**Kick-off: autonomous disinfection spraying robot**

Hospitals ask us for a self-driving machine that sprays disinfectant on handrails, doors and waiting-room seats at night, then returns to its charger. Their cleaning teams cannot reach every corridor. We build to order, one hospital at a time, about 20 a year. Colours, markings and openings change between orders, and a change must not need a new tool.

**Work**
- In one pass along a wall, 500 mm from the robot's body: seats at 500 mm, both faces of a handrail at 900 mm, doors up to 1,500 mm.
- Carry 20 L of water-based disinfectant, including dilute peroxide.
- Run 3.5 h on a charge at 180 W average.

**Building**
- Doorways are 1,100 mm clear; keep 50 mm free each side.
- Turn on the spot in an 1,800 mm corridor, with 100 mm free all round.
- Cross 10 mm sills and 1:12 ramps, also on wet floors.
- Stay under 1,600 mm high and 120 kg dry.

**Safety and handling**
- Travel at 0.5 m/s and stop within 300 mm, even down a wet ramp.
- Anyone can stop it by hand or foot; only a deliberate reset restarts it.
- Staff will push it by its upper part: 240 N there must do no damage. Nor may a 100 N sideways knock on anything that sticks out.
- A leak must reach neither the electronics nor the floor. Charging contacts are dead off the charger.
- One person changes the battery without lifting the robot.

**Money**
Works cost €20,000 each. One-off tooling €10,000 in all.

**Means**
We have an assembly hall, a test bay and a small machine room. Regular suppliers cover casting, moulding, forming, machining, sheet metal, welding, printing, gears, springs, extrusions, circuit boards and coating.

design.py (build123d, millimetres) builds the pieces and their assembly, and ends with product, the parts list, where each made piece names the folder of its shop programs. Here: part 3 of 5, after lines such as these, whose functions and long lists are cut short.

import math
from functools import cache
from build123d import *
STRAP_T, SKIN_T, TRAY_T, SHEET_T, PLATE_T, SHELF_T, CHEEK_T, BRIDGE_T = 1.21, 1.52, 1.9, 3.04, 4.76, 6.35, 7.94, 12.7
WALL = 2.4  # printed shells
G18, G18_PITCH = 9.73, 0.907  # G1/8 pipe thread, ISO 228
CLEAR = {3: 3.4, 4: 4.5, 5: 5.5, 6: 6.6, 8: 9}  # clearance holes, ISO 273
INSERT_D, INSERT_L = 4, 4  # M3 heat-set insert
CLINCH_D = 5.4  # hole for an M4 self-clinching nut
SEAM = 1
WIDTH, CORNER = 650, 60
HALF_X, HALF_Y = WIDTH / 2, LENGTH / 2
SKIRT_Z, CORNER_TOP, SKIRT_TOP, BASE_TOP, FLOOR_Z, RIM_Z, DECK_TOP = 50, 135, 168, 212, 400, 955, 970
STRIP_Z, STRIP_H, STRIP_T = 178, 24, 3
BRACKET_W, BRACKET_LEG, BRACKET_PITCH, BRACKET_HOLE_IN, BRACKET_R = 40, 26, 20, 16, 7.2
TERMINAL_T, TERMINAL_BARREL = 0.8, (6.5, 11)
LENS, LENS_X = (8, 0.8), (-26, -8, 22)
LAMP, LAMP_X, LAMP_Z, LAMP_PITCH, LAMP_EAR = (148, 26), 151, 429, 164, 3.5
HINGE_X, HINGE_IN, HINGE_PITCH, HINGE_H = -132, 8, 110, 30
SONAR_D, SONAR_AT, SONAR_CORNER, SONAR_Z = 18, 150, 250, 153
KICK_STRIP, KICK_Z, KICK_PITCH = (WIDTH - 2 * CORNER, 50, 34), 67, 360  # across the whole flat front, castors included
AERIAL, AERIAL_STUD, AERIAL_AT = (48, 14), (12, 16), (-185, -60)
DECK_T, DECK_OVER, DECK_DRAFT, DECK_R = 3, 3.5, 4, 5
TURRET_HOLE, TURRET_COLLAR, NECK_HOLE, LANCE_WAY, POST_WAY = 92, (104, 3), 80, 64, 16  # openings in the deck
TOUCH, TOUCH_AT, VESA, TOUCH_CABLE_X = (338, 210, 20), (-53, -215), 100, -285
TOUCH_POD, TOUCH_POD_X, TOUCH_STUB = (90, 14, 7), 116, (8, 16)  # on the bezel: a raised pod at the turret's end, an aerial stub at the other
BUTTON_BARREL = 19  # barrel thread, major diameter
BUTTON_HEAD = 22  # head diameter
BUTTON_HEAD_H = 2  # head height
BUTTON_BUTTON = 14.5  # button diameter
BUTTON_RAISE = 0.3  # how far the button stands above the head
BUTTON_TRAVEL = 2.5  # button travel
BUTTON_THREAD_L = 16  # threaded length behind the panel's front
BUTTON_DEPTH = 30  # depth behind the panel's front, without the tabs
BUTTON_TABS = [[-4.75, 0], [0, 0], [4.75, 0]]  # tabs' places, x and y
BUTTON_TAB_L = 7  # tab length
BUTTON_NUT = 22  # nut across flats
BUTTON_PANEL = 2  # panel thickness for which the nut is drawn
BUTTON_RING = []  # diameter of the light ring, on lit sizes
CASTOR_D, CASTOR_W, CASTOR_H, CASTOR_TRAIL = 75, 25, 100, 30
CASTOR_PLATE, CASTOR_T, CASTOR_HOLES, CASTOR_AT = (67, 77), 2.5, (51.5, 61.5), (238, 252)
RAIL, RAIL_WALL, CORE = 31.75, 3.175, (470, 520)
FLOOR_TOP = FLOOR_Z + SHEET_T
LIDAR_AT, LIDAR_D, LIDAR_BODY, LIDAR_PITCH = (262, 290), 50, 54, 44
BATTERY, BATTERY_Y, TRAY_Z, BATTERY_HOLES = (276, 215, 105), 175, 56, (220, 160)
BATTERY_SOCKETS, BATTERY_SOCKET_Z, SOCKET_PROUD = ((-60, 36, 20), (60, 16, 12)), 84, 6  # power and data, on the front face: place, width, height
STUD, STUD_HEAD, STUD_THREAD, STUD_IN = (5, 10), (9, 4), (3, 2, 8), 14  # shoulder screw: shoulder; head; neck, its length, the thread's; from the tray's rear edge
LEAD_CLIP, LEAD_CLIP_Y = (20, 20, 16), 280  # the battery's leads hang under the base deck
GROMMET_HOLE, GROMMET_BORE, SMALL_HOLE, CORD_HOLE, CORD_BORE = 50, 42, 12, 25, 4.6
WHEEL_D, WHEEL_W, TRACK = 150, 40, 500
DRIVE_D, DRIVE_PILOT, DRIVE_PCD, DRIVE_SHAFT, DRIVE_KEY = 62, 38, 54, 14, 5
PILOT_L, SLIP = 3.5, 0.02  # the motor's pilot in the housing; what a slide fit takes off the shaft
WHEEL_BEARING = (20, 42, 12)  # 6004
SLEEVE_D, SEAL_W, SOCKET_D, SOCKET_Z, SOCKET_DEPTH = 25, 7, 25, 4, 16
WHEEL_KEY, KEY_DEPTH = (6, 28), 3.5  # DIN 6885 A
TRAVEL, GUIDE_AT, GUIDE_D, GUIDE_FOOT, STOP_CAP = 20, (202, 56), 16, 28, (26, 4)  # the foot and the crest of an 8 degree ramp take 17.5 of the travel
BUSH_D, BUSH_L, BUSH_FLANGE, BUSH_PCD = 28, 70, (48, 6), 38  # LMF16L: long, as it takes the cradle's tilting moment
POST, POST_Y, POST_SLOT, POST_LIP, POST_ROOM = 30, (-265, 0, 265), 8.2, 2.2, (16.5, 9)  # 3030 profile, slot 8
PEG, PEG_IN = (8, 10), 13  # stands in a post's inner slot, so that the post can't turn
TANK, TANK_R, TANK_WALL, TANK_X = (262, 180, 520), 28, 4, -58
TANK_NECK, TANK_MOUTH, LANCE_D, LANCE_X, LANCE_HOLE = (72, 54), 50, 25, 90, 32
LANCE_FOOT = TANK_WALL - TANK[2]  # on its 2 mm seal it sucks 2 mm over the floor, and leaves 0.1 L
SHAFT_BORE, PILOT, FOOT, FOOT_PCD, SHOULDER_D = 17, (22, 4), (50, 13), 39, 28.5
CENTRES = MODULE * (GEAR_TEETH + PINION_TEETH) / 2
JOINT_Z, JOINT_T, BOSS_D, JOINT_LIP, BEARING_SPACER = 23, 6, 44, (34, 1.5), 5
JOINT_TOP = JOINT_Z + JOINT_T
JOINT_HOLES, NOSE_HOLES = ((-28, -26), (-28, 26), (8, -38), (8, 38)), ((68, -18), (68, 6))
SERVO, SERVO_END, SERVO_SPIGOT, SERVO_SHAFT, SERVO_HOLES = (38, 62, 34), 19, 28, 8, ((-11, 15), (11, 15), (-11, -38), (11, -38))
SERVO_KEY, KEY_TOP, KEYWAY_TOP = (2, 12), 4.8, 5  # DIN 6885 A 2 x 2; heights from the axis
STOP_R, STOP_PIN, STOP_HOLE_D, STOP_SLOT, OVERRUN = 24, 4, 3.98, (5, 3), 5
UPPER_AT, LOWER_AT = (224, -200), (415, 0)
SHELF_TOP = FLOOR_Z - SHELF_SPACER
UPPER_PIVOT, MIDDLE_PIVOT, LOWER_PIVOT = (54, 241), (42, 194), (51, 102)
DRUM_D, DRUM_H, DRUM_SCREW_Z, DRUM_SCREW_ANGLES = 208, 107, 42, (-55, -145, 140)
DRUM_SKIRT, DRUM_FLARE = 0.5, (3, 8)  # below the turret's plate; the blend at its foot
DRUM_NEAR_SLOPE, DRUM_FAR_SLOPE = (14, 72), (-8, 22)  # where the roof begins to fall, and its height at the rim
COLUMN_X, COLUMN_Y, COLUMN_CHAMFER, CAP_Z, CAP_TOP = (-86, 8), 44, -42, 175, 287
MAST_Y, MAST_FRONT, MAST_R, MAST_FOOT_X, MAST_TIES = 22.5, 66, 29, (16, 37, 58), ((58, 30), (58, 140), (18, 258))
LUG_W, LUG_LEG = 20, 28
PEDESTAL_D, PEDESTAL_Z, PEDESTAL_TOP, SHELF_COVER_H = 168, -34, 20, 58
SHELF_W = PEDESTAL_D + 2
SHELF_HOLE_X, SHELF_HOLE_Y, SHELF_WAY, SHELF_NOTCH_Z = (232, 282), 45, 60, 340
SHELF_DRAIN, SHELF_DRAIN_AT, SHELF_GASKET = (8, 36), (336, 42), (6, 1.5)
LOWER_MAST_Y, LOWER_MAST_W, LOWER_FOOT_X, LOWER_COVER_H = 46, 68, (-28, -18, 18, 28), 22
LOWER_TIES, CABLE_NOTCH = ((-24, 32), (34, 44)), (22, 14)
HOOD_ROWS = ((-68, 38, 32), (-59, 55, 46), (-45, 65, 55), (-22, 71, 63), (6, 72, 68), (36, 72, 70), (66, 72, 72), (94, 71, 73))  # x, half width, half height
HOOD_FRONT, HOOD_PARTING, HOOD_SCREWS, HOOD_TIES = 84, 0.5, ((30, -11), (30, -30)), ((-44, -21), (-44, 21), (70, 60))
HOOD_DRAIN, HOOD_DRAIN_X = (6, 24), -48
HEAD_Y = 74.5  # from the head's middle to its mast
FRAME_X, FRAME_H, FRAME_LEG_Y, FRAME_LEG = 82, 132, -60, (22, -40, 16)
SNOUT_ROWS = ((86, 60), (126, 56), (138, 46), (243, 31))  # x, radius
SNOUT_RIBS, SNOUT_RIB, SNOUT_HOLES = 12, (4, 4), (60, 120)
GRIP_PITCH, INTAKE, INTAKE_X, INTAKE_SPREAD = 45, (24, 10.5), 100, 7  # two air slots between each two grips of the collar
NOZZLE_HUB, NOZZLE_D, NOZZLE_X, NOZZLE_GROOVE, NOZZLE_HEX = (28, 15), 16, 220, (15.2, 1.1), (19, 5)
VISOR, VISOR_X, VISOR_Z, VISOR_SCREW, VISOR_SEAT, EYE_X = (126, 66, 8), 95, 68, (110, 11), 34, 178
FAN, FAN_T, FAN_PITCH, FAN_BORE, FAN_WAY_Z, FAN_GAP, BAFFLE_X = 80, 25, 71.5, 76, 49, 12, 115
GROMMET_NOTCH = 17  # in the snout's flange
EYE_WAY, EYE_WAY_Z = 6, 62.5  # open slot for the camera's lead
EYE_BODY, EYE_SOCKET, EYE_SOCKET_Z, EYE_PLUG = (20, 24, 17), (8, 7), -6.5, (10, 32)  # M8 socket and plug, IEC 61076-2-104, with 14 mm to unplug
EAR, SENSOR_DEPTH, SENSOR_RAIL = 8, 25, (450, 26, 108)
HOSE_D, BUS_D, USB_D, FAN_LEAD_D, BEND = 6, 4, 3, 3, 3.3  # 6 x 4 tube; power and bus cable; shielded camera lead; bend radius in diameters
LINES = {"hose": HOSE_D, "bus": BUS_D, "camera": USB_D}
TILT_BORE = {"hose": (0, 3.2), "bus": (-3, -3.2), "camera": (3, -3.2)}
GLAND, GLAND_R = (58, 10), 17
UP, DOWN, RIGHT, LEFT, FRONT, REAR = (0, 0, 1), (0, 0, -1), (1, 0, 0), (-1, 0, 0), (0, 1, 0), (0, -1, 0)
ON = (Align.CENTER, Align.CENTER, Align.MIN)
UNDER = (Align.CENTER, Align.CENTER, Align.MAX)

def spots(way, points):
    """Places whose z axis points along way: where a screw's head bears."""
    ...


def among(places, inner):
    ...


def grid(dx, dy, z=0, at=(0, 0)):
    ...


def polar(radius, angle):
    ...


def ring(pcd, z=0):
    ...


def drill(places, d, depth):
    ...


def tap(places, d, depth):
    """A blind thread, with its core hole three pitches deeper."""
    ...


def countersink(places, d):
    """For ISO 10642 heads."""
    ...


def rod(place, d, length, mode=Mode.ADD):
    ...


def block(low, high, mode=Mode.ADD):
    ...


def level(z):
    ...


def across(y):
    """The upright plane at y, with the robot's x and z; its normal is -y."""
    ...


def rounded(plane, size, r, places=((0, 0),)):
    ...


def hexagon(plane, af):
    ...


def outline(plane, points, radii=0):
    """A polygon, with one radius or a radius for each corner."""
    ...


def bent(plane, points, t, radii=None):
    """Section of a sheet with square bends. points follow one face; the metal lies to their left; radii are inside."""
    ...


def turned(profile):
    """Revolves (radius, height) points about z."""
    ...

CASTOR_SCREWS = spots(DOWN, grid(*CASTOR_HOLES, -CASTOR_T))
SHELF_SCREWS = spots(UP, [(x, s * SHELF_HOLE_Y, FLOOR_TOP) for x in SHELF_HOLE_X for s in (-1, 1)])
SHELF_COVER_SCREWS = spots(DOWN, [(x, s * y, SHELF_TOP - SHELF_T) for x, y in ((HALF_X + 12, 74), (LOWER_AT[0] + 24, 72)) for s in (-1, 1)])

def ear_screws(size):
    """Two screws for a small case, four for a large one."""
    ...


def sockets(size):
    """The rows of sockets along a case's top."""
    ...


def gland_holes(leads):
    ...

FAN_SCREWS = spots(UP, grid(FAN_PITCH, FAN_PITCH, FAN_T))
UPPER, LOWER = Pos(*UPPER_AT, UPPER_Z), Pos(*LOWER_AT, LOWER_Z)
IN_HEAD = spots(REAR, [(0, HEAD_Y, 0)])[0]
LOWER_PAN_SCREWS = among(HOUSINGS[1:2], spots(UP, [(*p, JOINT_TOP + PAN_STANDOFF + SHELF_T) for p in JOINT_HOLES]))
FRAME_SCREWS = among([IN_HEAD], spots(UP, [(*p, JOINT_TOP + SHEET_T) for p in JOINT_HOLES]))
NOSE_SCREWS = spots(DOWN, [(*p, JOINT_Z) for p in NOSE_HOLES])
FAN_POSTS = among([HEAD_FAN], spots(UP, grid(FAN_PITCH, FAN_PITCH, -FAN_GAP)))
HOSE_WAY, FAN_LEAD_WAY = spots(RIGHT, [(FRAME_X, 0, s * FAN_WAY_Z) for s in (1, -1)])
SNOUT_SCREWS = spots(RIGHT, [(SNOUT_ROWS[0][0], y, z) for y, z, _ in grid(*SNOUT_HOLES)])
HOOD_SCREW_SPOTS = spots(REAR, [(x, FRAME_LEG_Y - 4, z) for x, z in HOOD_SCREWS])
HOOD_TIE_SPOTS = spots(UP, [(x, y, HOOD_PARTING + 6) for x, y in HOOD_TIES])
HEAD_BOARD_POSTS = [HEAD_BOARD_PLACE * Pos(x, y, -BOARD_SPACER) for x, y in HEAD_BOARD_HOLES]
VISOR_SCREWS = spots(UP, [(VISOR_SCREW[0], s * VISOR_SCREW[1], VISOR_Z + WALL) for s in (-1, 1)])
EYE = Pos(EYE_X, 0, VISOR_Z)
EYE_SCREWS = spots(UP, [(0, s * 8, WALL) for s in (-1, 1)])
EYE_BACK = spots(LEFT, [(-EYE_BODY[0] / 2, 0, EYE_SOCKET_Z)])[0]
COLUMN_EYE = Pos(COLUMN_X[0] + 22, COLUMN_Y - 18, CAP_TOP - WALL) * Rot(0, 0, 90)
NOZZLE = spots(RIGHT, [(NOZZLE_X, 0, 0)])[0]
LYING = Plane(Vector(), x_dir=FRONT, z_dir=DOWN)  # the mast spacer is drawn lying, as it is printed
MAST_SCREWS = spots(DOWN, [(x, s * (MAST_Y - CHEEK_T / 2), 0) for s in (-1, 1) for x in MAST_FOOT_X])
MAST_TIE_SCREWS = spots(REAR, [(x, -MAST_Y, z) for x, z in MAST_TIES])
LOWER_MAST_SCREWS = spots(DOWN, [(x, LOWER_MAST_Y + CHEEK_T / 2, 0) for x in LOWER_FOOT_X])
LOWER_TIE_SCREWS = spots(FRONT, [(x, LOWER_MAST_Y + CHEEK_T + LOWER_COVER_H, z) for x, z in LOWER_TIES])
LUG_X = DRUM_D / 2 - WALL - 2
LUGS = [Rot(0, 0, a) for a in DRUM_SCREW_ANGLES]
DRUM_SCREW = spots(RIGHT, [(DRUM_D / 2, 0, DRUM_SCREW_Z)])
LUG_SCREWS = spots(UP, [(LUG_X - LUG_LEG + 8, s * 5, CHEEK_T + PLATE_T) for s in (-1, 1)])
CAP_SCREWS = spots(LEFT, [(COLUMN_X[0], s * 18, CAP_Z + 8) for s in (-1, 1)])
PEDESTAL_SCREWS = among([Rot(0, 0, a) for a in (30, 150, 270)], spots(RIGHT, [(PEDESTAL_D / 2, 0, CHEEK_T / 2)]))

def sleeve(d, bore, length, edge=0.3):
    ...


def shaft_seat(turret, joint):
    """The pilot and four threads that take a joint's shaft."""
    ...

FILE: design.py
def make_lower_turret_plate():
    with BuildPart() as plate:
        rod(Pos(), PEDESTAL_D - 2 * WALL - 0.4, CHEEK_T)
        shaft_seat(LOWER, 1)
        drill([Pos(*polar(52, a), CHEEK_T) for a in (-5, -60, -120, -175)], 36, CHEEK_T)
        drill(LOWER_MAST_SCREWS, CLEAR[4], CHEEK_T)
        countersink(LOWER_MAST_SCREWS, 4)
        tap(PEDESTAL_SCREWS, 3, 10)
    return plate.part


def mast_outline(plane, less=0):
    rear, top, nose = COLUMN_X[1] + 0.5, UPPER_PIVOT[1] + MAST_R - less, UPPER_PIVOT[0] + MAST_R - less
    corners = [(rear, CHEEK_T), (MAST_FRONT - less, CHEEK_T), (MAST_FRONT - less, MIDDLE_PIVOT[1] - 40), (nose, UPPER_PIVOT[1] - 30), (nose, top), (rear, top)]
    return outline(plane, corners, [0, 0, 40, 40, MAST_R - less, 0])


def upper_cheek(y, joint, tie):
    with BuildPart() as cheek:
        extrude(mast_outline(across(y)), amount=-CHEEK_T)
        shaft_seat(UPPER, joint)
        drill(MAST_TIE_SCREWS, tie, 2 * MAST_Y)
        countersink(MAST_TIE_SCREWS, 4)
        tap(among(MAST_SCREWS, [Pos(0, 0, -CHEEK_T)]), 4, 10)
    return cheek.part


def make_near_cheek():
    return upper_cheek(-MAST_Y, 2, CLEAR[4])


def make_far_cheek():
    return upper_cheek(MAST_Y - CHEEK_T, 3, 4)


def make_mast_spacer():
    half = MAST_Y - CHEEK_T
    with BuildPart() as spacer:
        extrude(mast_outline(LYING), amount=half, both=True)
        extrude(mast_outline(LYING, WALL), amount=half, both=True, mode=Mode.SUBTRACT)
        for x, z in MAST_TIES:
            rod(LYING.location * Pos(x, z, -half), 13 if x > MAST_R else 19.6, 2 * half)
        extrude(mast_outline(LYING), amount=half, both=True, mode=Mode.INTERSECT)
        drill([LYING.location * Pos(x, z, half) for x, z in MAST_TIES], CLEAR[4], 2 * half)
    return spacer.part


def lower_mast_outline(plane, foot, less=0):
    half, (x, z), r = LOWER_MAST_W / 2 - less, LOWER_PIVOT, MAST_R - less
    rise = PEDESTAL_TOP + 18
    corners = [(-half, foot), (half, foot), (half, PEDESTAL_TOP + 4), (x + r, z - 14), (x + r, z + r), (x - 16, z + r), (-half, rise)]
    return outline(plane, corners, [0, 0, 0, r, r, r, 10])


def make_lower_cheek():
    with BuildPart() as cheek:
        extrude(lower_mast_outline(across(LOWER_MAST_Y), CHEEK_T), amount=-CHEEK_T)
        extrude(rounded(across(LOWER_MAST_Y), (CABLE_NOTCH[0], 2 * CABLE_NOTCH[1]), 4, [(0, CHEEK_T)]), amount=-CHEEK_T, mode=Mode.SUBTRACT)
        shaft_seat(LOWER, 4)
        drill(LOWER_TIE_SCREWS, 4, 40)
        tap(among(LOWER_MAST_SCREWS, [Pos(0, 0, -CHEEK_T)]), 4, 10)
    return cheek.part


def make_lower_mast_cover():
    face = across(LOWER_MAST_Y + CHEEK_T)
    with BuildPart() as cover:
        extrude(lower_mast_outline(face, PEDESTAL_TOP + 0.5), amount=-LOWER_COVER_H)
        extrude(lower_mast_outline(face, PEDESTAL_TOP, WALL), amount=WALL - LOWER_COVER_H, mode=Mode.SUBTRACT)
        for place in LOWER_TIE_SCREWS:
            rod(place * Rot(180, 0, 0), 10, LOWER_COVER_H)
        drill(LOWER_TIE_SCREWS, CLEAR[4], LOWER_COVER_H)
    return cover.part


def make_drum_lug():
    with BuildPart() as lug:
        extrude(bent(Plane.XZ, [(LUG_X - LUG_LEG, CHEEK_T), (LUG_X, CHEEK_T), (LUG_X, DRUM_SCREW_Z + 8)], PLATE_T, [BRACKET_R]), amount=LUG_W / 2, both=True)
        drill(LUG_SCREWS, CLEAR[4], PLATE_T)
        drill(DRUM_SCREW, 4, 10)
    return lug.part


def column_outline(z, less, nose):
    """The column's plan: a box whose front narrows to the mast."""
    rear, side, neck = COLUMN_X[0] + less, COLUMN_Y - less, MAST_Y - nose
    half = [(rear, -side), (COLUMN_CHAMFER - less / 2, -side), (COLUMN_X[1] - 18 - nose / 2, -neck), (COLUMN_X[1] + nose, -neck)]
    return outline(level(z), half + [(x, -y) for x, y in half[::-1]], [14 - less, 6, 0, 0, 0, 0, 6, 14 - less])


def drum_form(less):
    """The drum, whose roof falls away under the heads: further on the side of the middle head."""
    r, top = DRUM_D / 2, DRUM_H - less
    with BuildPart() as drum:
        rod(Pos(0, 0, -DRUM_SKIRT - less), DRUM_D - 2 * less, top + DRUM_SKIRT + less)
        for (start, rim), y, reach in ((DRUM_NEAR_SLOPE, -r, 2 * r), (DRUM_FAR_SLOPE, MAST_Y + 3 - less, r)):
            drop = less * math.hypot(1, (DRUM_H - rim) / (r - start))
            extrude(outline(across(y), [(start - (r - start) / 4, DRUM_H + (DRUM_H - rim) / 4 - drop), (r, rim - drop), (r, 2 * DRUM_H)]), amount=-reach, mode=Mode.SUBTRACT)
    return drum.part


def make_drum():
    step = WALL + 0.3
    with BuildPart() as drum:
        add(drum_form(0))
        with Locations((0, 0, -DRUM_SKIRT)):
            Cone(DRUM_D / 2 + DRUM_FLARE[0], DRUM_D / 2, DRUM_FLARE[1], align=ON)
        extrude(column_outline(DRUM_H - 20, step, 0), amount=CAP_Z + 16 - DRUM_H + 20)
        add(drum_form(WALL), mode=Mode.SUBTRACT)
        extrude(column_outline(DRUM_H - 30, step + WALL, WALL), amount=CAP_Z, mode=Mode.SUBTRACT)
        block((COLUMN_CHAMFER - 4, -COLUMN_Y, CAP_Z), (MAST_FRONT, COLUMN_Y, CAP_TOP), Mode.SUBTRACT)  # the rest is a spigot for the cap
        block((COLUMN_X[1], -MAST_Y - 0.5, 0), (MAST_FRONT + 0.5, MAST_Y + 0.5, CAP_Z), Mode.SUBTRACT)
        for place in among(CAP_SCREWS, [Pos(0, 0, -step - 0.2) * Rot(180, 0, 0)]):
            rod(place, 9, 6)
        drill(among(CAP_SCREWS, [Pos(0, 0, -step)]), INSERT_D, 8)
        for place in among(LUGS, DRUM_SCREW):
            rod(place * Pos(0, 0, LUG_X - DRUM_D / 2), 12, 3)
        drill(among(LUGS, DRUM_SCREW), CLEAR[4], 6)
        with Locations(*among([Rot(0, 0, -35)], spots(RIGHT, [(DRUM_D / 2, 0, 34)]))):  # breather slot
            Box(8, 44, 12, mode=Mode.SUBTRACT)
    return drum.part


def make_column_cap():
    with BuildPart() as cap:
        extrude(column_outline(CAP_Z, 0, 0), amount=CAP_TOP - CAP_Z)
        chamfer(cap.edges().group_by(Axis.Z)[-1], 1.5)
        extrude(column_outline(CAP_Z, WALL, WALL), amount=CAP_TOP - CAP_Z - WALL, mode=Mode.SUBTRACT)
        drill(CAP_SCREWS + among([COLUMN_EYE], EYE_SCREWS), CLEAR[3], WALL)
        drill(among([COLUMN_EYE], spots(RIGHT, [(20, 0, -9)])), 12, 8)  # the forward camera's opening
    return cap.part


def make_pedestal():
    with BuildPart() as pedestal:
        rod(Pos(0, 0, PEDESTAL_Z), PEDESTAL_D, PEDESTAL_TOP - PEDESTAL_Z)
        chamfer(pedestal.edges().group_by(Axis.Z)[-1], 2)
        rod(Pos(0, 0, PEDESTAL_Z), PEDESTAL_D - 2 * WALL, PEDESTAL_TOP - PEDESTAL_Z - WALL, Mode.SUBTRACT)
        block((-LOWER_MAST_W / 2 - 0.5, LOWER_MAST_Y - 0.5, CHEEK_T), (LOWER_MAST_W / 2 + 0.5, LOWER_MAST_Y + CHEEK_T + 0.5, PEDESTAL_TOP), Mode.SUBTRACT)
        block((-15, LOWER_MAST_Y, CHEEK_T), (15, LOWER_MAST_Y + CHEEK_T + LOWER_COVER_H - WALL, PEDESTAL_TOP), Mode.SUBTRACT)
        drill(PEDESTAL_SCREWS, CLEAR[3], 4)
    return pedestal.part


def shelf_outline(z, less=0):
    r, root = SHELF_W / 2 - less, HALF_X + 1 + less
    with BuildSketch(level(z)) as sketch:
        with Locations(LOWER_AT):
            Circle(r)
            Rectangle(LOWER_AT[0] - root, 2 * r, align=(Align.MAX, Align.CENTER))
    return sketch.sketch


def make_shelf_plate():
    low = SHELF_TOP - SHELF_T
    with BuildPart() as shelf:
        extrude(shelf_outline(low), amount=SHELF_T)
        extrude(rounded(level(low), (LOWER_AT[0] - SHELF_HOLE_X[0] + 12, SHELF_W), 8, [((LOWER_AT[0] + SHELF_HOLE_X[0] - 12) / 2, 0)]), amount=SHELF_T)
        extrude(rounded(level(low), SHELF_DRAIN, SHELF_DRAIN[0], [(SHELF_DRAIN_AT[0], s * SHELF_DRAIN_AT[1]) for s in (-1, 1)]), amount=SHELF_T, mode=Mode.SUBTRACT)
        drill(SHELF_SCREWS, 6, FLOOR_TOP - SHELF_TOP + SHELF_T)
        drill(LOWER_PAN_SCREWS, CLEAR[4], SHELF_T)
        drill(SHELF_COVER_SCREWS, CLEAR[3], SHELF_T)
    return shelf.part


def make_shelf_cover():
    with BuildPart() as cover:
        extrude(shelf_outline(SHELF_TOP), amount=SHELF_COVER_H)
        extrude(shelf_outline(SHELF_TOP, WALL), amount=SHELF_COVER_H - WALL, mode=Mode.SUBTRACT)
        for place in among(SHELF_COVER_SCREWS, [Pos(0, 0, -SHELF_T) * Rot(180, 0, 0)]):
            rod(place, 10, SHELF_COVER_H - 1)
        drill([Pos(*LOWER_AT, SHELF_TOP + SHELF_COVER_H)], 140, WALL)
        extrude(rounded(level(SHELF_TOP), (SERVO[0] + 4, SERVO[1] + 4), 5, [(LOWER_AT[0] + CENTRES, SERVO[1] / 2 - SERVO_END)]), amount=SHELF_COVER_H, mode=Mode.SUBTRACT)
        block((HALF_X, -SHELF_WAY / 2, SHELF_TOP), (HALF_X + 8, SHELF_WAY / 2, FLOOR_Z - 2), Mode.SUBTRACT)
        drill(among(SHELF_COVER_SCREWS, [Pos(0, 0, -SHELF_T)]), INSERT_D, 8)
    return cover.part


# ---------------------------------------------------------------- spray head
def hood_section(x, width, height):
    """Widest along the seam, with leaning sides and a chamfered roof."""
    half = [(width, 0), (width - 0.12 * height, 0.7 * height), (0.55 * width, height), (-0.55 * width, height), (0.12 * height - width, 0.7 * height)]
    return outline(Plane.YZ.offset(x), half + [(-y, -z) for y, z in half], [0, *[0.3 * height] * 4] * 2)


@cache
def hood_form(less):
    rows = [list(r) for r in HOOD_ROWS]
    for k, row in enumerate(rows):
        a, b = HOOD_ROWS[max(k - 1, 0)], HOOD_ROWS[min(k + 1, len(rows) - 1)]
        for i in (1, 2):
            row[i] -= less * math.hypot(1, (b[i] - a[i]) / (b[0] - a[0]))
    with BuildPart() as form:
        loft([hood_section(*row) for row in rows])
        if less:
            block((rows[0][0] - 1, -HEAD_Y, -HEAD_Y), (rows[0][0] + less, HEAD_Y, HEAD_Y), Mode.SUBTRACT)
    return form.part


def hood_shell(side, drained):
    """The half that is screwed to the frame (-1) or the other (1), parted along the crease. Whichever lies below has the drain."""
    rear, front, high = HOOD_ROWS[0][0], HOOD_ROWS[-1][0], HOOD_ROWS[-1][2]
    with BuildPart() as room:
        add(hood_form(WALL))
        for x, y in HOOD_TIES:
            rod(Pos(x, y, -high), 11.4, 2 * high, Mode.SUBTRACT)
        if side < 0:
            for place in HOOD_SCREW_SPOTS:
                rod(place * Pos(0, 0, -4), 11, 16, Mode.SUBTRACT)
    with BuildPart() as shell:
        add(hood_form(0))
        add(room.part, mode=Mode.SUBTRACT)
        block((rear - 1, -2 * high, HOOD_PARTING), (front + 1, 2 * high, -2 * side * high), Mode.SUBTRACT)
        extrude(outline(Plane.XZ, [(HOOD_FRONT, HOOD_PARTING), (front - 1, side * high), (front - 1, 2 * side * high), (2 * front, HOOD_PARTING)]), amount=2 * high, both=True, mode=Mode.SUBTRACT)
        rod(IN_HEAD, FOOT[0] + 3, 16, Mode.SUBTRACT)
        if side > 0:
            drill(HOOD_TIE_SPOTS, CLEAR[3], 8)
            drill(among(HOOD_TIE_SPOTS, [Pos(0, 0, high)]), 6.5, high)
        else:
            drill([Pos(x, y, HOOD_PARTING) for x, y in HOOD_TIES], INSERT_D, 8)
            drill(HOOD_SCREW_SPOTS, CLEAR[3], 5)
            drill(among(HOOD_SCREW_SPOTS, [Pos(0, 0, 12)]), 6.5, 12)
        if drained:
            extrude(rounded(level(side * high), HOOD_DRAIN, HOOD_DRAIN[0], [(HOOD_DRAIN_X, 0)]), amount=-side * high / 2, mode=Mode.SUBTRACT)
    return shell.part


def make_hood_crown():
    return hood_shell(1, False)


def make_hood_belly():
    return hood_shell(-1, True)


def make_middle_crown():
    return hood_shell(-1, False)  # the middle head's frame is turned over


def make_middle_belly():
    return hood_shell(1, True)


def make_head_frame():
    side, rear, (leg, low, high), top = HEAD_Y - JOINT_TOP, JOINT_HOLES[0][0] - 6, FRAME_LEG, FRAME_H / 2
    near, far, inner = FRAME_LEG_Y + 2 * SHEET_T + 3, side - 2 * SHEET_T - 3, FRAME_X - SHEET_T
    with BuildPart() as frame:
        extrude(bent(Plane.XY, [(leg, FRAME_LEG_Y), (FRAME_X, FRAME_LEG_Y), (FRAME_X, side), (rear, side)], SHEET_T), amount=top, both=True)
        face = [(FRAME_LEG_Y, low), (near, low), (near + 10, -top + 8), (-far, -top), (far, -top), (far, -52), (side, -52),
                (side, 52), (far, 52), (far, top), (-far, top), (near + 10, top - 8), (near, -low), (near, high), (FRAME_LEG_Y, high)]
        extrude(outline(Plane.YZ.offset(rear), face), amount=FRAME_X - rear, mode=Mode.INTERSECT)
        for s in (-1, 1):
            extrude(outline(across(side), [(rear, s * 33), (0, s * 52), (rear, s * 52)]), amount=SHEET_T, mode=Mode.SUBTRACT)
        with BuildSketch(across(side)):  # room for the joint's boss and servo
            Circle(BOSS_D / 2 + 1.5)
            with Locations((CENTRES, SERVO_END - SERVO[1] / 2)):
                RectangleRounded(SERVO[0] + 2, SERVO[1] + 2, 3)
        extrude(amount=SHEET_T, mode=Mode.SUBTRACT)
        notches = rounded(Plane.YZ.offset(inner), (EYE_WAY + 1, 4 * (top - EYE_WAY_Z)), 2, [(0, -top), (0, top)])
        extrude(notches, amount=SHEET_T, mode=Mode.SUBTRACT)
        drill([HOSE_WAY, FAN_LEAD_WAY], SMALL_HOLE, SHEET_T)  # but for these grommets the front is a closed wall between the fan's air and the hood
        drill(FRAME_SCREWS, CLEAR[4], SHEET_T)
        drill(FAN_POSTS, 3, SHEET_T)
        drill(SNOUT_SCREWS + HOOD_SCREW_SPOTS + HEAD_BOARD_POSTS + among([IN_HEAD], NOSE_SCREWS), 3, JOINT_T + SHEET_T)
    return frame.part

def make_snout():
    (root, root_r), (knee, knee_r), (neck, neck_r), (tip, tip_r) = SNOUT_ROWS
    hub_x = NOZZLE_X - NOZZLE_HUB[1]
    with BuildPart() as snout:
        extrude(hood_section(FRAME_X, HOOD_ROWS[-1][1] - WALL - 0.8, HOOD_ROWS[-1][2] - WALL - 1.6), amount=root - FRAME_X)
        revolve(outline(Plane.XY, [(root, 0), *SNOUT_ROWS, (tip, 0)]), Axis.X)
        for k in range(SNOUT_RIBS):
            plane = Plane.XY.rotated((360 * (k + 0.5) / SNOUT_RIBS, 0, 0))
            rib = [(knee - 2, neck_r - 8), (knee - 2, knee_r - 1), (neck + 4, neck_r + SNOUT_RIB[1]), (tip - 3, tip_r + SNOUT_RIB[1] - 1), (tip, tip_r), (tip, tip_r - 5)]
            extrude(outline(plane, rib), amount=SNOUT_RIB[0] / 2, both=True)
        for a in range(90 + GRIP_PITCH, 450, GRIP_PITCH):  # grips on the collar; the visor's seat takes the top one's place
            grip = [(root, knee_r - 4), (root, root_r + 3), (knee - 14, knee_r + 4), (knee - 6, knee_r - 1), (knee - 6, knee_r - 4)]
            extrude(outline(Plane.XY.rotated((a, 0, 0)), grip), amount=5, both=True)
        block((root, -VISOR_SEAT / 2, knee_r - 6), (knee - 4, VISOR_SEAT / 2, VISOR_Z))
        revolve(outline(Plane.XY, [(root, 0), (root, root_r - WALL), *((x, r - WALL) for x, r in ((knee - 1, knee_r), (neck - 1, neck_r), (tip, tip_r))), (tip, 0)]), Axis.X, mode=Mode.SUBTRACT)
        for a in range(90 + GRIP_PITCH, 450 - GRIP_PITCH, GRIP_PITCH):  # the fan breathes through the collar
            for s in (-1, 1):
                outward = Plane((INTAKE_X, 0, 0), x_dir=RIGHT, z_dir=(0, *polar(1, a + GRIP_PITCH / 2 + s * INTAKE_SPREAD)))
                extrude(rounded(outward, INTAKE, 3), amount=root_r + 2, mode=Mode.SUBTRACT)
        rod(spots(RIGHT, [(BAFFLE_X, 0, 0)])[0], 2 * knee_r - WALL / 2, WALL)  # a baffle round the fan's outlet, so that no air turns back
        extrude(rounded(Plane.YZ.offset(FRAME_X), (FAN + 1, FAN + 1), 6.5), amount=FAN_GAP + FAN_T + 0.5, mode=Mode.SUBTRACT)
        notches = rounded(Plane.YZ.offset(FRAME_X), (GROMMET_NOTCH, 2 * FAN_WAY_Z + GROMMET_NOTCH), GROMMET_NOTCH / 2)  # round both grommets, open to the fan's window
        extrude(notches, amount=root - FRAME_X, mode=Mode.SUBTRACT)
        for place in (HOSE_WAY, FAN_LEAD_WAY):
            rod(place, HOSE_D + 1, FAN_GAP + FAN_T, Mode.SUBTRACT)
        for a in (30, 150, 270):  # vanes that carry the nozzle
            vane = [(hub_x, 9), (hub_x - 24, tip_r + 7), (NOZZLE_X, tip_r + 2), (NOZZLE_X, 9)]
            extrude(outline(Plane.XY.rotated((a, 0, 0)), vane), amount=WALL / 2, both=True)
        rod(NOZZLE * Pos(0, 0, -NOZZLE_HUB[1]), NOZZLE_HUB[0], NOZZLE_HUB[1] + NOZZLE_HEX[1])
        extrude(hexagon(Plane(NOZZLE), NOZZLE_HEX[0] + 0.3), amount=NOZZLE_HEX[1], mode=Mode.SUBTRACT)  # holds the body while a nozzle is changed
        drill([NOZZLE], NOZZLE_D + 0.3, NOZZLE_HUB[1])
        drill(SNOUT_SCREWS, CLEAR[3], root - FRAME_X)
        drill(among(VISOR_SCREWS, [Pos(0, 0, -WALL)]), INSERT_D, 7)
        block((FRAME_X, -EYE_WAY / 2, EYE_WAY_Z - EYE_WAY / 2), (knee, EYE_WAY / 2, VISOR_Z + EYE_WAY), Mode.SUBTRACT)
    return snout.part


def make_visor():
    front, half, top = VISOR_X + VISOR[0], VISOR[1] / 2, VISOR_Z + WALL
    with BuildPart() as visor:
        extrude(outline(level(top), [(VISOR_X, -half), (front, 8 - half), (front, half - 8), (VISOR_X, half)], [0, 14, 14, 0]), amount=-VISOR[2])
        channel = rounded(level(VISOR_Z), (2 * (VISOR[0] - 4), VISOR_SEAT + 1), 8, [(VISOR_X, 0)])  # for its seat and the camera
        extrude(channel, amount=-VISOR[2], mode=Mode.SUBTRACT)
        drill(VISOR_SCREWS + among([EYE], EYE_SCREWS), CLEAR[3], WALL)
    return visor.part


def make_nozzle_body():
    r, groove, end = NOZZLE_D / 2, NOZZLE_GROOVE[0] / 2, -NOZZLE_HUB[1] - 4
    with BuildPart() as body:
        turned([(0, 0), (0, end), (r - 0.5, end), (r, end + 0.5), (r, -NOZZLE_HUB[1] - NOZZLE_GROOVE[1]), (groove, -NOZZLE_HUB[1] - NOZZLE_GROOVE[1]),
                (groove, -NOZZLE_HUB[1]), (r, -NOZZLE_HUB[1]), (r, 0)])
        extrude(hexagon(Plane.XY, NOZZLE_HEX[0]), amount=NOZZLE_HEX[1])
        drill([Pos(0, 0, NOZZLE_HEX[1])], G18, NOZZLE_HEX[1] - end)  # G1/8 right through
    return body.part


# ---------------------------------------------------------------- standard parts
HEADS_OF = {"ISO4762": {3: (5.5, 3), 4: (7, 4), 5: (8.5, 5), 6: (10, 6), 8: (13, 8)}, "ISO7380": {3: (5.7, 1.65), 4: (7.6, 2.2), 6: (10.5, 3.3), 8: (14, 4.4)}}


@cache
def screw(size):
    standard, thread = size.split()[:2]
    d, length = (int(v) for v in thread[1:].split("x"))
    r, tip = d / 2, 0.12 * d
    shank = [(0, -length), (r - tip, -length), (r, tip - length)]
    head, high = HEADS_OF.get(standard, {}).get(d, (0, 0))
    crown = {"ISO4762": [(r, 0), (head / 2, 0), (head / 2, 0.9 * high), (0.45 * head, high)],
             "ISO7380": [(r, 0), (head / 2, 0), (head / 2, 0.15 * high), (0.39 * head, 0.65 * high), (0.21 * head, high)],
             "ISO10642": [(r, -0.62 * d), (1.12 * d, 0)]}.get(standard, [(r, 0)])
    with BuildPart() as part:
        turned([*shank, *crown, (0, high)])
        if standard != "ROD":
            with BuildSketch(level(high)):
                RegularPolygon({"ISO4762": 0.39, "ISO4026": 0.25}.get(standard, 0.31) * d, 6, major_radius=False)
            extrude(amount=-0.45 * d, mode=Mode.SUBTRACT)
    return part.part


def inner_ring(size):
    return sleeve(size[0] + 0.32 * (size[1] - size[0]), size[0], size[2], 0)


def outer_ring(size):
    return sleeve(size[1], size[0] + 0.32 * (size[1] - size[0]) + 0.5, size[2], 0)


def circlip(outer, inner, t, gap):
    with BuildPart() as clip:
        add(sleeve(outer, inner, t, 0))
        block((-gap / 2, 0, 0), (gap / 2, -outer, t), Mode.SUBTRACT)
    return clip.part


def pillar(d, af, length, stud):
    """A hexagon standoff with a stud below and a tapped hole above."""
    with BuildPart() as part:
        with BuildSketch():
            RegularPolygon(af / 2, 6, major_radius=False)
        extrude(amount=length)
        rod(Pos(0, 0, -stud), d, stud)
        drill([Pos(0, 0, length)], d, min(length - 1.5, 2 * d))
    return part.part


def grommet(hole, bore, t=SHEET_T):
    lip = hole / 2 + (2 if hole > SMALL_HOLE else 1)
    with BuildPart() as part:
        turned([(bore / 2, 2), (lip, 2), (lip, 0), (hole / 2, 0), (hole / 2, -t), (lip, -t), (lip, -t - 2), (bore / 2, -t - 2)])
    return part.part


def gland(leads):
    """A split rubber gland that grips and seals each lead in a hole of its own."""
    with BuildPart() as part:
        add(grommet(GROMMET_HOLE, 0))
        rod(Pos(), *GLAND)
        for name, at in gland_holes(leads).items():
            drill([Pos(*at, GLAND[1])], leads[name], 2 * GLAND[1])
    return part.part


def make_lance_plug():
    with BuildPart() as plug:
        add(grommet(LANCE_WAY, LANCE_WAY - 6, DECK_T + SHEET_T))
        rod(Pos(), LANCE_WAY, 2)
    return plug.part


def make_post_cap():
    r = POST_WAY / 2
    with BuildPart() as cap:
        turned([(0, 1.5), (3.5, 1.5), (r - 0.8, -0.6), (r - 0.8, -2.8), (r + 0.3, -2.8), (r + 0.3, 0), (r + 2, 0), (r + 1.5, 0.8), (3.5, 2.2), (0, 2.2)])
    return cap.part


def make_post_peg():
    with BuildPart() as peg:
        rod(Pos(), *PEG)
        chamfer(peg.edges().group_by(Axis.Z)[-1], 1)
        rod(Pos(0, 0, -3), 4, 3)
        extrude(hexagon(level(PEG[1]), 3), amount=-3, mode=Mode.SUBTRACT)
    return peg.part


def panel_nut(d, af, high, grip=SKIN_T):
    """A thin nut behind a skin."""
    with BuildPart() as nut:
        extrude(hexagon(level(-grip), af), amount=-high)
        drill([Pos(0, 0, -grip)], d, high)
    return nut.part


def make_cable_bush():
    r = PILOT[0] / 2
    with BuildPart() as bush:
        turned([(0, -3.5), (r - 0.4, -3.5), (r + 0.3, -2.5), (r + 0.3, 0), (r + 1.5, 0), (r + 1.5, 1.5), (0, 1.5)])
        for line, (x, y) in TILT_BORE.items():
            drill([Pos(x, -y, 1.5)], LINES[line], 5)
            block((x - 0.1, -y, -3.5), (x + 0.1, -math.copysign(2 * r, y), 1.5), Mode.SUBTRACT)  # slit, to go round a lead that has its plugs
    return bush.part


def make_screw_plug():
    with BuildPart() as plug:
        turned([(0, -8), (G18 / 2, -8), (G18 / 2, 0), (7, 0), (7, 2.5), (6.5, 3), (0, 3)])
        extrude(hexagon(level(3), 5), amount=-5, mode=Mode.SUBTRACT)
    return plug.part


def strip(size):
    with BuildPart() as part:
        Box(*size, align=ON)
    return part.part


def make_clinch_nut():
    with BuildPart() as nut:
        turned([(2, -0.9), (CLINCH_D / 2, -0.9), (CLINCH_D / 2, 0), (3.95, 0), (3.95, 2), (2, 2)])
    return nut.part


def make_castor_nut():
    with BuildPart() as nut:
        with BuildSketch():
            RegularPolygon(5, 6, major_radius=False)
        extrude(amount=5.2)
        rod(Pos(), 9, 7)
        drill([Pos(0, 0, 7)], 6, 7)
    return nut.part


def make_ring_terminal():
    offset, high = TERMINAL_BARREL
    with BuildPart() as lug:
        extrude(rounded(Plane.XY, (offset + 6, 6), 3, [(offset / 2, 0)]), amount=TERMINAL_T)
        rod(Pos(offset, 0, 0), 5, high)
        drill([Pos(0, 0, TERMINAL_T)], 3.2, TERMINAL_T)
    return lug.part


def make_insert():
    with BuildPart() as insert:
        rod(Pos(0, 0, -INSERT_L), INSERT_D, INSERT_L)
        drill([Pos()], 3, INSERT_L)
    return insert.part


def make_slot_nut():
    with BuildPart() as nut:
        Box(13, 16, 4, align=UNDER)
        Box(7.8, 16, 1.5, align=ON)
        with Locations((0, 5.5, POST_LIP - POST_ROOM[1] + 2)):  # a sprung ball on the slot's floor keeps it at its height
            Sphere(2)
        drill([Pos(0, 0, 1.5)], 4, 6)
    return nut.part


def make_wheel_key():
    with BuildPart() as key:
        extrude(rounded(Plane.XZ, WHEEL_KEY, WHEEL_KEY[0]), amount=-WHEEL_KEY[0])
    return key.part


def make_stop_pin():
    with BuildPart() as pin:
        rod(Pos(), STOP_PIN, 12)
        chamfer(pin.edges().filter_by(GeomType.CIRCLE), 0.4)
    return pin.part


def make_tray_stud():
    neck, neck_l, length = STUD_THREAD
    with BuildPart() as stud:
        rod(Pos(), *STUD)
        rod(Pos(0, 0, STUD[1]), *STUD_HEAD)
        rod(Pos(0, 0, -neck_l), neck, neck_l)
        rod(Pos(0, 0, -length), 4, length - neck_l)
        extrude(hexagon(level(STUD[1] + STUD_HEAD[1]), 2.5), amount=-2, mode=Mode.SUBTRACT)
    return stud.part


def make_lead_clip():
    with BuildPart() as clip:
        extrude(rounded(Plane.XY, LEAD_CLIP[:2], 2), amount=2)
        extrude(rounded(Plane.XZ, (12, LEAD_CLIP[2]), 3, [(0, LEAD_CLIP[2] / 2)]), amount=4, both=True)
        extrude(rounded(Plane.XZ, (9, LEAD_CLIP[2] - 4), 2, [(0, LEAD_CLIP[2] / 2 + 0.5)]), amount=4, both=True, mode=Mode.SUBTRACT)
    return clip.part


def make_linear_bush():
    with BuildPart() as bush:
        rod(Pos(), *BUSH_FLANGE)
        rod(Pos(0, 0, BUSH_FLANGE[1] - BUSH_L), BUSH_D, BUSH_L)
        drill([Pos(0, 0, BUSH_FLANGE[1])], GUIDE_D + 0.04, BUSH_L)
        drill(spots(UP, ring(BUSH_PCD, BUSH_FLANGE[1])), CLEAR[4], BUSH_FLANGE[1])
        drill(spots(UP, ring(BUSH_PCD, BUSH_FLANGE[1])), 7.5, 4)
    return bush.part


def make_shaft_seal():
    lip, rim = SLEEVE_D / 2, WHEEL_BEARING[1] / 2
    with BuildPart() as seal:
        turned([(rim, 0), (rim, SEAL_W), (lip + 1, SEAL_W), (lip, 3), (lip, 2), (lip + 2, 1), (lip + 3, SEAL_W - 2), (rim - 2, SEAL_W - 2), (rim - 2, 0)])
    return seal.part


def make_castor_plate():
    with BuildPart() as plate:
        extrude(rounded(Plane.XY, CASTOR_PLATE, 6), amount=-CASTOR_T)
        drill(CASTOR_SCREWS, CLEAR[6], CASTOR_T)
        turned([(0, -CASTOR_T), (18, -CASTOR_T), (23, -6.5), (5, -6.5), (5, -14.2), (7.4, -14.2), (5, -16.6), (0, -16.6)])  # ball race and king pin
    return plate.part


def make_castor_fork():
    axle = CASTOR_D / 2 - CASTOR_H
    with BuildPart() as fork:
        extrude(bent(Plane.XZ, [(18.5, -80), (18.5, -11.5), (-18.5, -11.5), (-18.5, -80)], CASTOR_T), amount=50, both=True)
        extrude(outline(Plane.YZ, [(25, -11.5), (25, -22), (-CASTOR_TRAIL + 2, axle - 14), (-CASTOR_TRAIL - 14, axle - 4), (-25, -11.5)], [0, 0, 8, 8, 0]), amount=20, both=True, mode=Mode.INTERSECT)
        turned([(0, -11.5), (25, -11.5), (23, -6.7), (0, -6.7)])
        drill([Pos()], 10.2, 20)
        rod(spots(RIGHT, [(-20.5, -CASTOR_TRAIL, axle)])[0], 8, 41)
    return fork.part


def make_castor_wheel():
    with BuildPart() as wheel:
        turned([(4.1, -15.8), (9, -15.8), (9, -5), (25, -5), (27, -CASTOR_W / 2), (CASTOR_D / 2, -CASTOR_W / 2), (CASTOR_D / 2, CASTOR_W / 2), (27, CASTOR_W / 2), (25, 5), (9, 5), (9, 15.8), (4.1, 15.8)])
        fillet(wheel.edges().filter_by(GeomType.CIRCLE).group_by(SortBy.RADIUS)[-1], 4)
    return wheel.part


def make_drive_wheel():
    r, bore = WHEEL_D / 2, WHEEL_BEARING[0] / 2 + 0.02
    with BuildPart() as wheel:
        turned([(bore, 0), (18, 0), (18, 14), (r - 18, 14), (r - 16, 0), (r, 0), (r, WHEEL_W), (r - 16, WHEEL_W), (r - 18, 26), (18, 26), (18, WHEEL_W), (bore, WHEEL_W)])
        fillet(wheel.edges().filter_by(GeomType.CIRCLE).group_by(SortBy.RADIUS)[-1], 5)
        block((-WHEEL_KEY[0] / 2, 0, 0), (WHEEL_KEY[0] / 2, bore + 2.8, WHEEL_W), Mode.SUBTRACT)
    return wheel.part


def make_gearmotor_case():
    with BuildPart() as case:
        z = 0
        for d, length in ((DRIVE_D, 52), (60, 66), (57, 24), (44, 12)):  # gearbox, motor, brake, encoder
            rod(Pos(0, 0, z := z - length), d, length)
        rod(Pos(), DRIVE_PILOT - SLIP, PLATE_T + PILOT_L)
        block((-9, 25, -114), (9, 33, -96))  # socket for power, brake and encoder
        drill([Pos(0, 0, PLATE_T + PILOT_L)], DRIVE_SHAFT + 0.1, 30.5)
        drill(spots(UP, ring(DRIVE_PCD)), 5, 12)
    return case.part


def make_gearmotor_output():
    with BuildPart() as output:
        rod(Pos(0, 0, -22), DRIVE_SHAFT - SLIP, 22 + PLATE_T + SOCKET_Z + SOCKET_DEPTH - 1)
        extrude(rounded(Plane.XZ.offset(-4), (DRIVE_KEY, 14), DRIVE_KEY, [(0, PLATE_T + SOCKET_Z + 7.5)]), amount=-DRIVE_KEY)
    return output.part


def make_servo_case():
    with BuildPart() as case:
        extrude(rounded(Plane.XY, SERVO[:2], 3, [(0, SERVO_END - SERVO[1] / 2)]), amount=SERVO[2])
        chamfer(case.edges().group_by(Axis.Z)[-1], 1.5)
        rod(Pos(0, 0, -2), SERVO_SPIGOT, 2)
        drill(spots(DOWN, [(0, 0, -2)]), SERVO_SHAFT + 0.1, 12.2)
        drill(spots(DOWN, [(x, y, 0) for x, y in SERVO_HOLES]), 3, 7)
        block((-6, SERVO_END - SERVO[1], SERVO[2] - 11), (6, SERVO_END - SERVO[1] + 1.5, SERVO[2] - 5), Mode.SUBTRACT)  # bus socket
    return case.part


def make_servo_output():
    with BuildPart() as output:
        rod(Pos(0, 0, 1), SERVO_SHAFT, JOINT_TOP - FOOT[1] + 9)
        extrude(rounded(Plane.YZ.offset(KEY_TOP), SERVO_KEY, SERVO_KEY[0], [(0, 1.2 + SERVO_KEY[1] / 2)]), amount=-SERVO_KEY[0])
    return output.part


def make_fan_frame():
    with BuildPart() as frame:
        extrude(rounded(Plane.XY, (FAN, FAN), 6), amount=FAN_T)
        drill([Pos(0, 0, FAN_T)], FAN_BORE, FAN_T)
        drill(FAN_SCREWS, 4.3, FAN_T)
        rod(Pos(0, 0, FAN_T - 3), 35, 3)
        with Locations((0, 0, FAN_T)):
            for a in (0, 90):
                Box(FAN - 1, 4, 3, rotation=(0, 0, a), align=UNDER)
        rod(Pos(0, 0, 4), 8, FAN_T - 6)
    return frame.part


def make_fan_rotor():
    with BuildPart() as rotor:
        rod(Pos(0, 0, 1), 35, FAN_T - 4.4)
        with Locations(*[Rot(0, 0, 360 * k / 7) * Pos(26, 0, FAN_T / 2 - 1) * Rot(50, 0, 0) for k in range(7)]):
            Box(20, 21, 1.4)
        drill([Pos(0, 0, FAN_T)], 8.1, FAN_T - 3.8)
    return rotor.part


def make_battery():
    with BuildPart() as battery:
        extrude(rounded(Plane.XY, BATTERY[:2], 8), amount=BATTERY[2])
        chamfer(battery.edges().group_by(Axis.Z)[-1], 3)
        for x, w, h in BATTERY_SOCKETS:  # keyed
            block((x - w / 2, 0, BATTERY_SOCKET_Z - h / 2), (x + w / 2, BATTERY[1] / 2 + SOCKET_PROUD, BATTERY_SOCKET_Z + h / 2))
        drill(spots(DOWN, grid(*BATTERY_HOLES)), 6, 10)
    return battery.part


def cased(size, fins=0):
    """A case with screw ears and sockets along its top."""
    length, width, height, _ = size
    with BuildPart() as case:
        extrude(rounded(Plane.XY, (length + 4 * EAR, width), 3), amount=2)
        extrude(rounded(Plane.XY, (length, width), 3), amount=height)
        if fins:
            with Locations(*[((k + 0.5) * length / fins - length / 2, 10, height) for k in range(fins)]):
                Box(length / fins / 2, width - 36, 8, align=UNDER, mode=Mode.SUBTRACT)
        with Locations(*sockets(size)):
            Box(13, 8, 1.5, align=UNDER, mode=Mode.SUBTRACT)
        drill(ear_screws(size), CLEAR[4], 2)
    return case.part


def make_isolator():
    with BuildPart() as switch:
        add(cased((48, 48, 42, 1)))
        rod(Pos(0, 0, 42), 34, 5)
        extrude(rounded(level(47), (10, 40), 4), amount=14)
    return switch.part


def make_lidar():
    with BuildPart() as lidar:
        extrude(rounded(Plane.XY, (LIDAR_BODY, LIDAR_BODY), 4), amount=-44)
        rod(Pos(), LIDAR_D, SHEET_T + RAIL - 3)
        chamfer(lidar.edges().group_by(Axis.Z)[-1], 2)
        drill(spots(UP, grid(LIDAR_PITCH, LIDAR_PITCH)), 3, 7)
    return lidar.part


def sensor(size, pitch, lenses=()):
    """A sensor whose front fills its slot; two threads in its back."""
    with BuildPart() as case:
        extrude(rounded(Plane.XY, (size[0] + 8, size[1] + 8), 6), amount=SENSOR_DEPTH - 0.3)
        extrude(rounded(Plane.XY, (size[0] - 1, size[1] - 1), 20), amount=SENSOR_DEPTH + 1)
        for x in lenses:
            rod(Pos(x, 0, SENSOR_DEPTH + 1 - LENS[1]), *LENS, Mode.SUBTRACT)
        drill(spots(DOWN, [(s * pitch[0] / 2, s * pitch[1] / 2, 0) for s in (-1, 1)]), 3, 6)
    return case.part


def make_sonar():
    with BuildPart() as sonar:
        turned([(0, -20), (SONAR_D / 2, -20), (SONAR_D / 2, 0), (11, 0), (10, 1.5), (7, 1.5), (7, 1), (0, 1)])
    return sonar.part


def make_eye():
    with BuildPart() as camera:
        extrude(rounded(Plane.XY, EYE_BODY[:2], 2), amount=-EYE_BODY[2])
        rod(spots(RIGHT, [(EYE_BODY[0] / 2, 0, -9)])[0], 11, 5)
        rod(EYE_BACK, *EYE_SOCKET)
        drill(among(EYE_SCREWS, [Pos(0, 0, -WALL)]), 3, 5)
    return camera.part


def make_eye_plug():
    r, length = EYE_PLUG[0] / 2, EYE_PLUG[1]
    with BuildPart() as plug:
        turned([(0, 0), (r, 0), (r, 10), (r - 0.5, 10), (r - 0.5, length - 9), (2.5, length), (0, length)])
        rod(Pos(), *EYE_SOCKET, Mode.SUBTRACT)
    return plug.part


def make_kick_strip():
    with BuildPart() as strip:
        extrude(outline(Plane.YZ, [(0, -KICK_STRIP[2] / 2), (0, KICK_STRIP[2] / 2), (-KICK_STRIP[1], 10), (-KICK_STRIP[1], -10)], [0, 0, 7, 7]), amount=KICK_STRIP[0] / 2, both=True)
        drill(spots(FRONT, [(s * KICK_PITCH / 2, 0, 0) for s in (-1, 1)]), 4, 8)
    return strip.part


def make_light_strip():
    x, y = HALF_X + STRIP_T, HALF_Y + STRIP_T
    with BuildPart() as strip:
        extrude(bent(level(STRIP_Z), [(-x, -SEAM), (-x, -y), (x, -y), (x, -SEAM)], STRIP_T, [CORNER] * 2), amount=STRIP_H)
    return strip.part


def make_tail_lamp():
    with BuildPart() as lamp:
        extrude(rounded(Plane.XY, LAMP, 1.5), amount=SHEET_T + 0.5)
        extrude(rounded(Plane.XY, (LAMP_PITCH + 12, LAMP[1] + 6), 4), amount=-LAMP_EAR)
        extrude(rounded(Plane.XY, LAMP, 3), amount=-16)
        drill([Pos(s * LAMP_PITCH / 2, 0, 0) for s in (-1, 1)], CLEAR[3], LAMP_EAR)
    return lamp.part


def make_touch_panel():
    with BuildPart() as panel:
        extrude(rounded(Plane.XY, TOUCH[:2], 8), amount=TOUCH[2])
        chamfer(panel.edges().group_by(Axis.Z)[0], 5)
        extrude(rounded(level(TOUCH[2]), (TOUCH[0] - 36, TOUCH[1] - 36), 1), amount=-0.6, mode=Mode.SUBTRACT)
        extrude(rounded(level(TOUCH[2]), TOUCH_POD[:2], 4, [(TOUCH_POD_X, 9 - TOUCH[1] / 2)]), amount=TOUCH_POD[2], taper=15)
        rod(Pos(9 - TOUCH[0] / 2, 9 - TOUCH[1] / 2, TOUCH[2]), *TOUCH_STUB)
        drill(spots(DOWN, grid(VESA, VESA)), 4, 9)  # VESA 100
    return panel.part


def make_hinge_base():
    skin = SKIN_T - HINGE_IN
    with BuildPart() as base:
        block((-12, skin, -HINGE_H / 2 - 4), (26, -2, HINGE_H / 2 + 4))
        rod(Pos(0, 0, -HINGE_H), 9, 2 * HINGE_H, Mode.SUBTRACT)
        for z in (-HINGE_H / 2 - 4, HINGE_H / 2 + 0.2):
            rod(Pos(0, 0, z), 10, 3.8)
        rod(Pos(0, 0, -HINGE_H / 2 - 4), 4, HINGE_H + 8)
    return base.part


def make_hinge_arm():
    skin, inner, outer = SKIN_T - HINGE_IN, 23, 27
    with BuildPart() as arm:
        with BuildSketch():
            Circle(outer)
            Circle(inner, mode=Mode.SUBTRACT)
            with Locations((2, skin)):
                Rectangle(40, 40, align=(Align.MAX, Align.MIN), mode=Mode.INTERSECT)
            Rectangle(4, outer - 1, align=(Align.CENTER, Align.MIN))
            Circle(4)
            with Locations((-inner, skin)):
                Rectangle(30, 3, align=(Align.MAX, Align.MIN))
            Circle(2.05, mode=Mode.SUBTRACT)
        extrude(amount=HINGE_H / 2, both=True)
    return arm.part


def make_lock_barrel():
    with BuildPart() as barrel:
        rod(Pos(0, 0, -11), 12, 11)
        for s in (-1, 1):
            block((-7, s * 5.3, -11), (7, s * 7, 0), Mode.SUBTRACT)
        turned([(0, 0), (8, 0), (7, 2), (0, 2)])
        drill([Pos(0, 0, 2)], 8.1, 13)
    return barrel.part


def make_lock_plug():
    with BuildPart() as plug:
        rod(Pos(0, 0, -11.2), 8, 13.2)
        block((-2.5, -2.5, -14), (2.5, 2.5, 0))
        block((-0.7, -2.8, -6), (0.7, 2.8, 2), Mode.SUBTRACT)
    return plug.part


def make_lock_cam():
    with BuildPart() as cam:
        extrude(bent(Plane.XZ, [(6, -11.2), (-10, -11.2), (-10, -SKIN_T - 0.2), (-22, -SKIN_T - 0.2)], 1.8, [0.5, 0.5]), amount=4.5, both=True)
        block((-2.5, -2.5, -14), (2.5, 2.5, 0), Mode.SUBTRACT)
    return cam.part


def make_stop_body():
    with BuildPart() as body:
        turned([(0, -16), (11, -16), (11, 0), (14.75, 0), (14.75, 11), (8.1, 11), (8.1, 0), (0, 0)])
    return body.part


def make_stop_head():
    with BuildPart() as head:
        turned([(0, 5), (8, 5), (8, 20), (20, 20), (20, 32), (15, 37.5), (0, 39)])
    return head.part


def make_stop_contacts():
    with BuildPart() as contacts:
        block((-15, -19, -47), (15, 19, -9))
        drill([Pos(0, 0, -9)], 22, 7)
    return contacts.part


def make_button_body():
    with BuildPart() as body:
        with Locations((0, 0, BUTTON_HEAD_H / 2)):
            Cylinder(BUTTON_HEAD / 2, BUTTON_HEAD_H)
        chamfer(body.edges().sort_by(Axis.Z)[-1], 0.8)
        with Locations((0, 0, -BUTTON_THREAD_L / 2)):
            Cylinder(BUTTON_BARREL / 2, BUTTON_THREAD_L)
        with Locations((0, 0, -BUTTON_DEPTH / 2)):
            Cylinder(BUTTON_BARREL / 2 - 1, BUTTON_DEPTH)  # plastic switch block
        with Locations(*[(x, y, -BUTTON_DEPTH - BUTTON_TAB_L / 2) for x, y in BUTTON_TABS]):
            Box(0.5, 2.2 if BUTTON_BARREL < 14 else 2.8, BUTTON_TAB_L)
        with Locations(*[Location((x, y, -BUTTON_DEPTH - BUTTON_TAB_L + 2), (0, 90, 0)) for x, y in BUTTON_TABS]):
            Cylinder(0.6, 1, mode=Mode.SUBTRACT)
        for ring in BUTTON_RING:  # light ring round the button
            with Locations((0, 0, BUTTON_HEAD_H)):
                Cylinder(ring / 2, 0.5, mode=Mode.SUBTRACT)
        with Locations((0, 0, BUTTON_HEAD_H - 2.6 - BUTTON_TRAVEL)):
            Cylinder(BUTTON_BUTTON / 2 + 0.1, 9, align=(Align.CENTER, Align.CENTER, Align.MIN), mode=Mode.SUBTRACT)
    return body.part


def make_button_button():
    with BuildPart() as button:
        with Locations((0, 0, BUTTON_HEAD_H - 2.5)):
            Cylinder(BUTTON_BUTTON / 2, 2.5 + BUTTON_RAISE, align=(Align.CENTER, Align.CENTER, Align.MIN))
        fillet(button.edges().sort_by(Axis.Z)[-1], 0.25)
    return button.part


def make_button_nut():
    with BuildPart() as nut:
        with BuildSketch(Plane.XY.offset(-BUTTON_PANEL)):
            RegularPolygon(BUTTON_NUT / 2, 6, major_radius=False)
            Circle(BUTTON_BARREL / 2 + 0.04, mode=Mode.SUBTRACT)
        extrude(amount=-3)
    return nut.part


def make_aerial():
    with BuildPart() as aerial:
        rod(Pos(), *AERIAL)
        fillet(aerial.edges().group_by(Axis.Z)[-1], 8)
        rod(Pos(0, 0, -AERIAL_STUD[1]), *AERIAL_STUD)
    return aerial.part


def make_filler_cap():
    r = TANK_MOUTH / 2
    with BuildPart() as cap:
        turned([(2, -10), (r - 1, -10), (r + 0.8, -TANK_WALL - 2), (r + 0.4, -TANK_WALL - 1), (r + 0.4, 0), (41, 0), (41, 11), (38, 14), (2, 14)])
    return cap.part


def make_lance():
    with BuildPart() as lance:
        turned([(0, LANCE_FOOT), (11, LANCE_FOOT), (11, LANCE_FOOT + 32), (6, LANCE_FOOT + 32), (6, -18), (LANCE_D / 2 - 1, -16), (LANCE_D / 2 + 0.8, -TANK_WALL - 4.6),
                (LANCE_D / 2, -TANK_WALL - 4.6), (LANCE_D / 2, 0), (19, 0), (19, 20), (0, 20)])
        for place in spots(REAR, [(x, 0, 10) for x in (-8, 8)]):
            rod(place, 12, 26)
    return lance.part
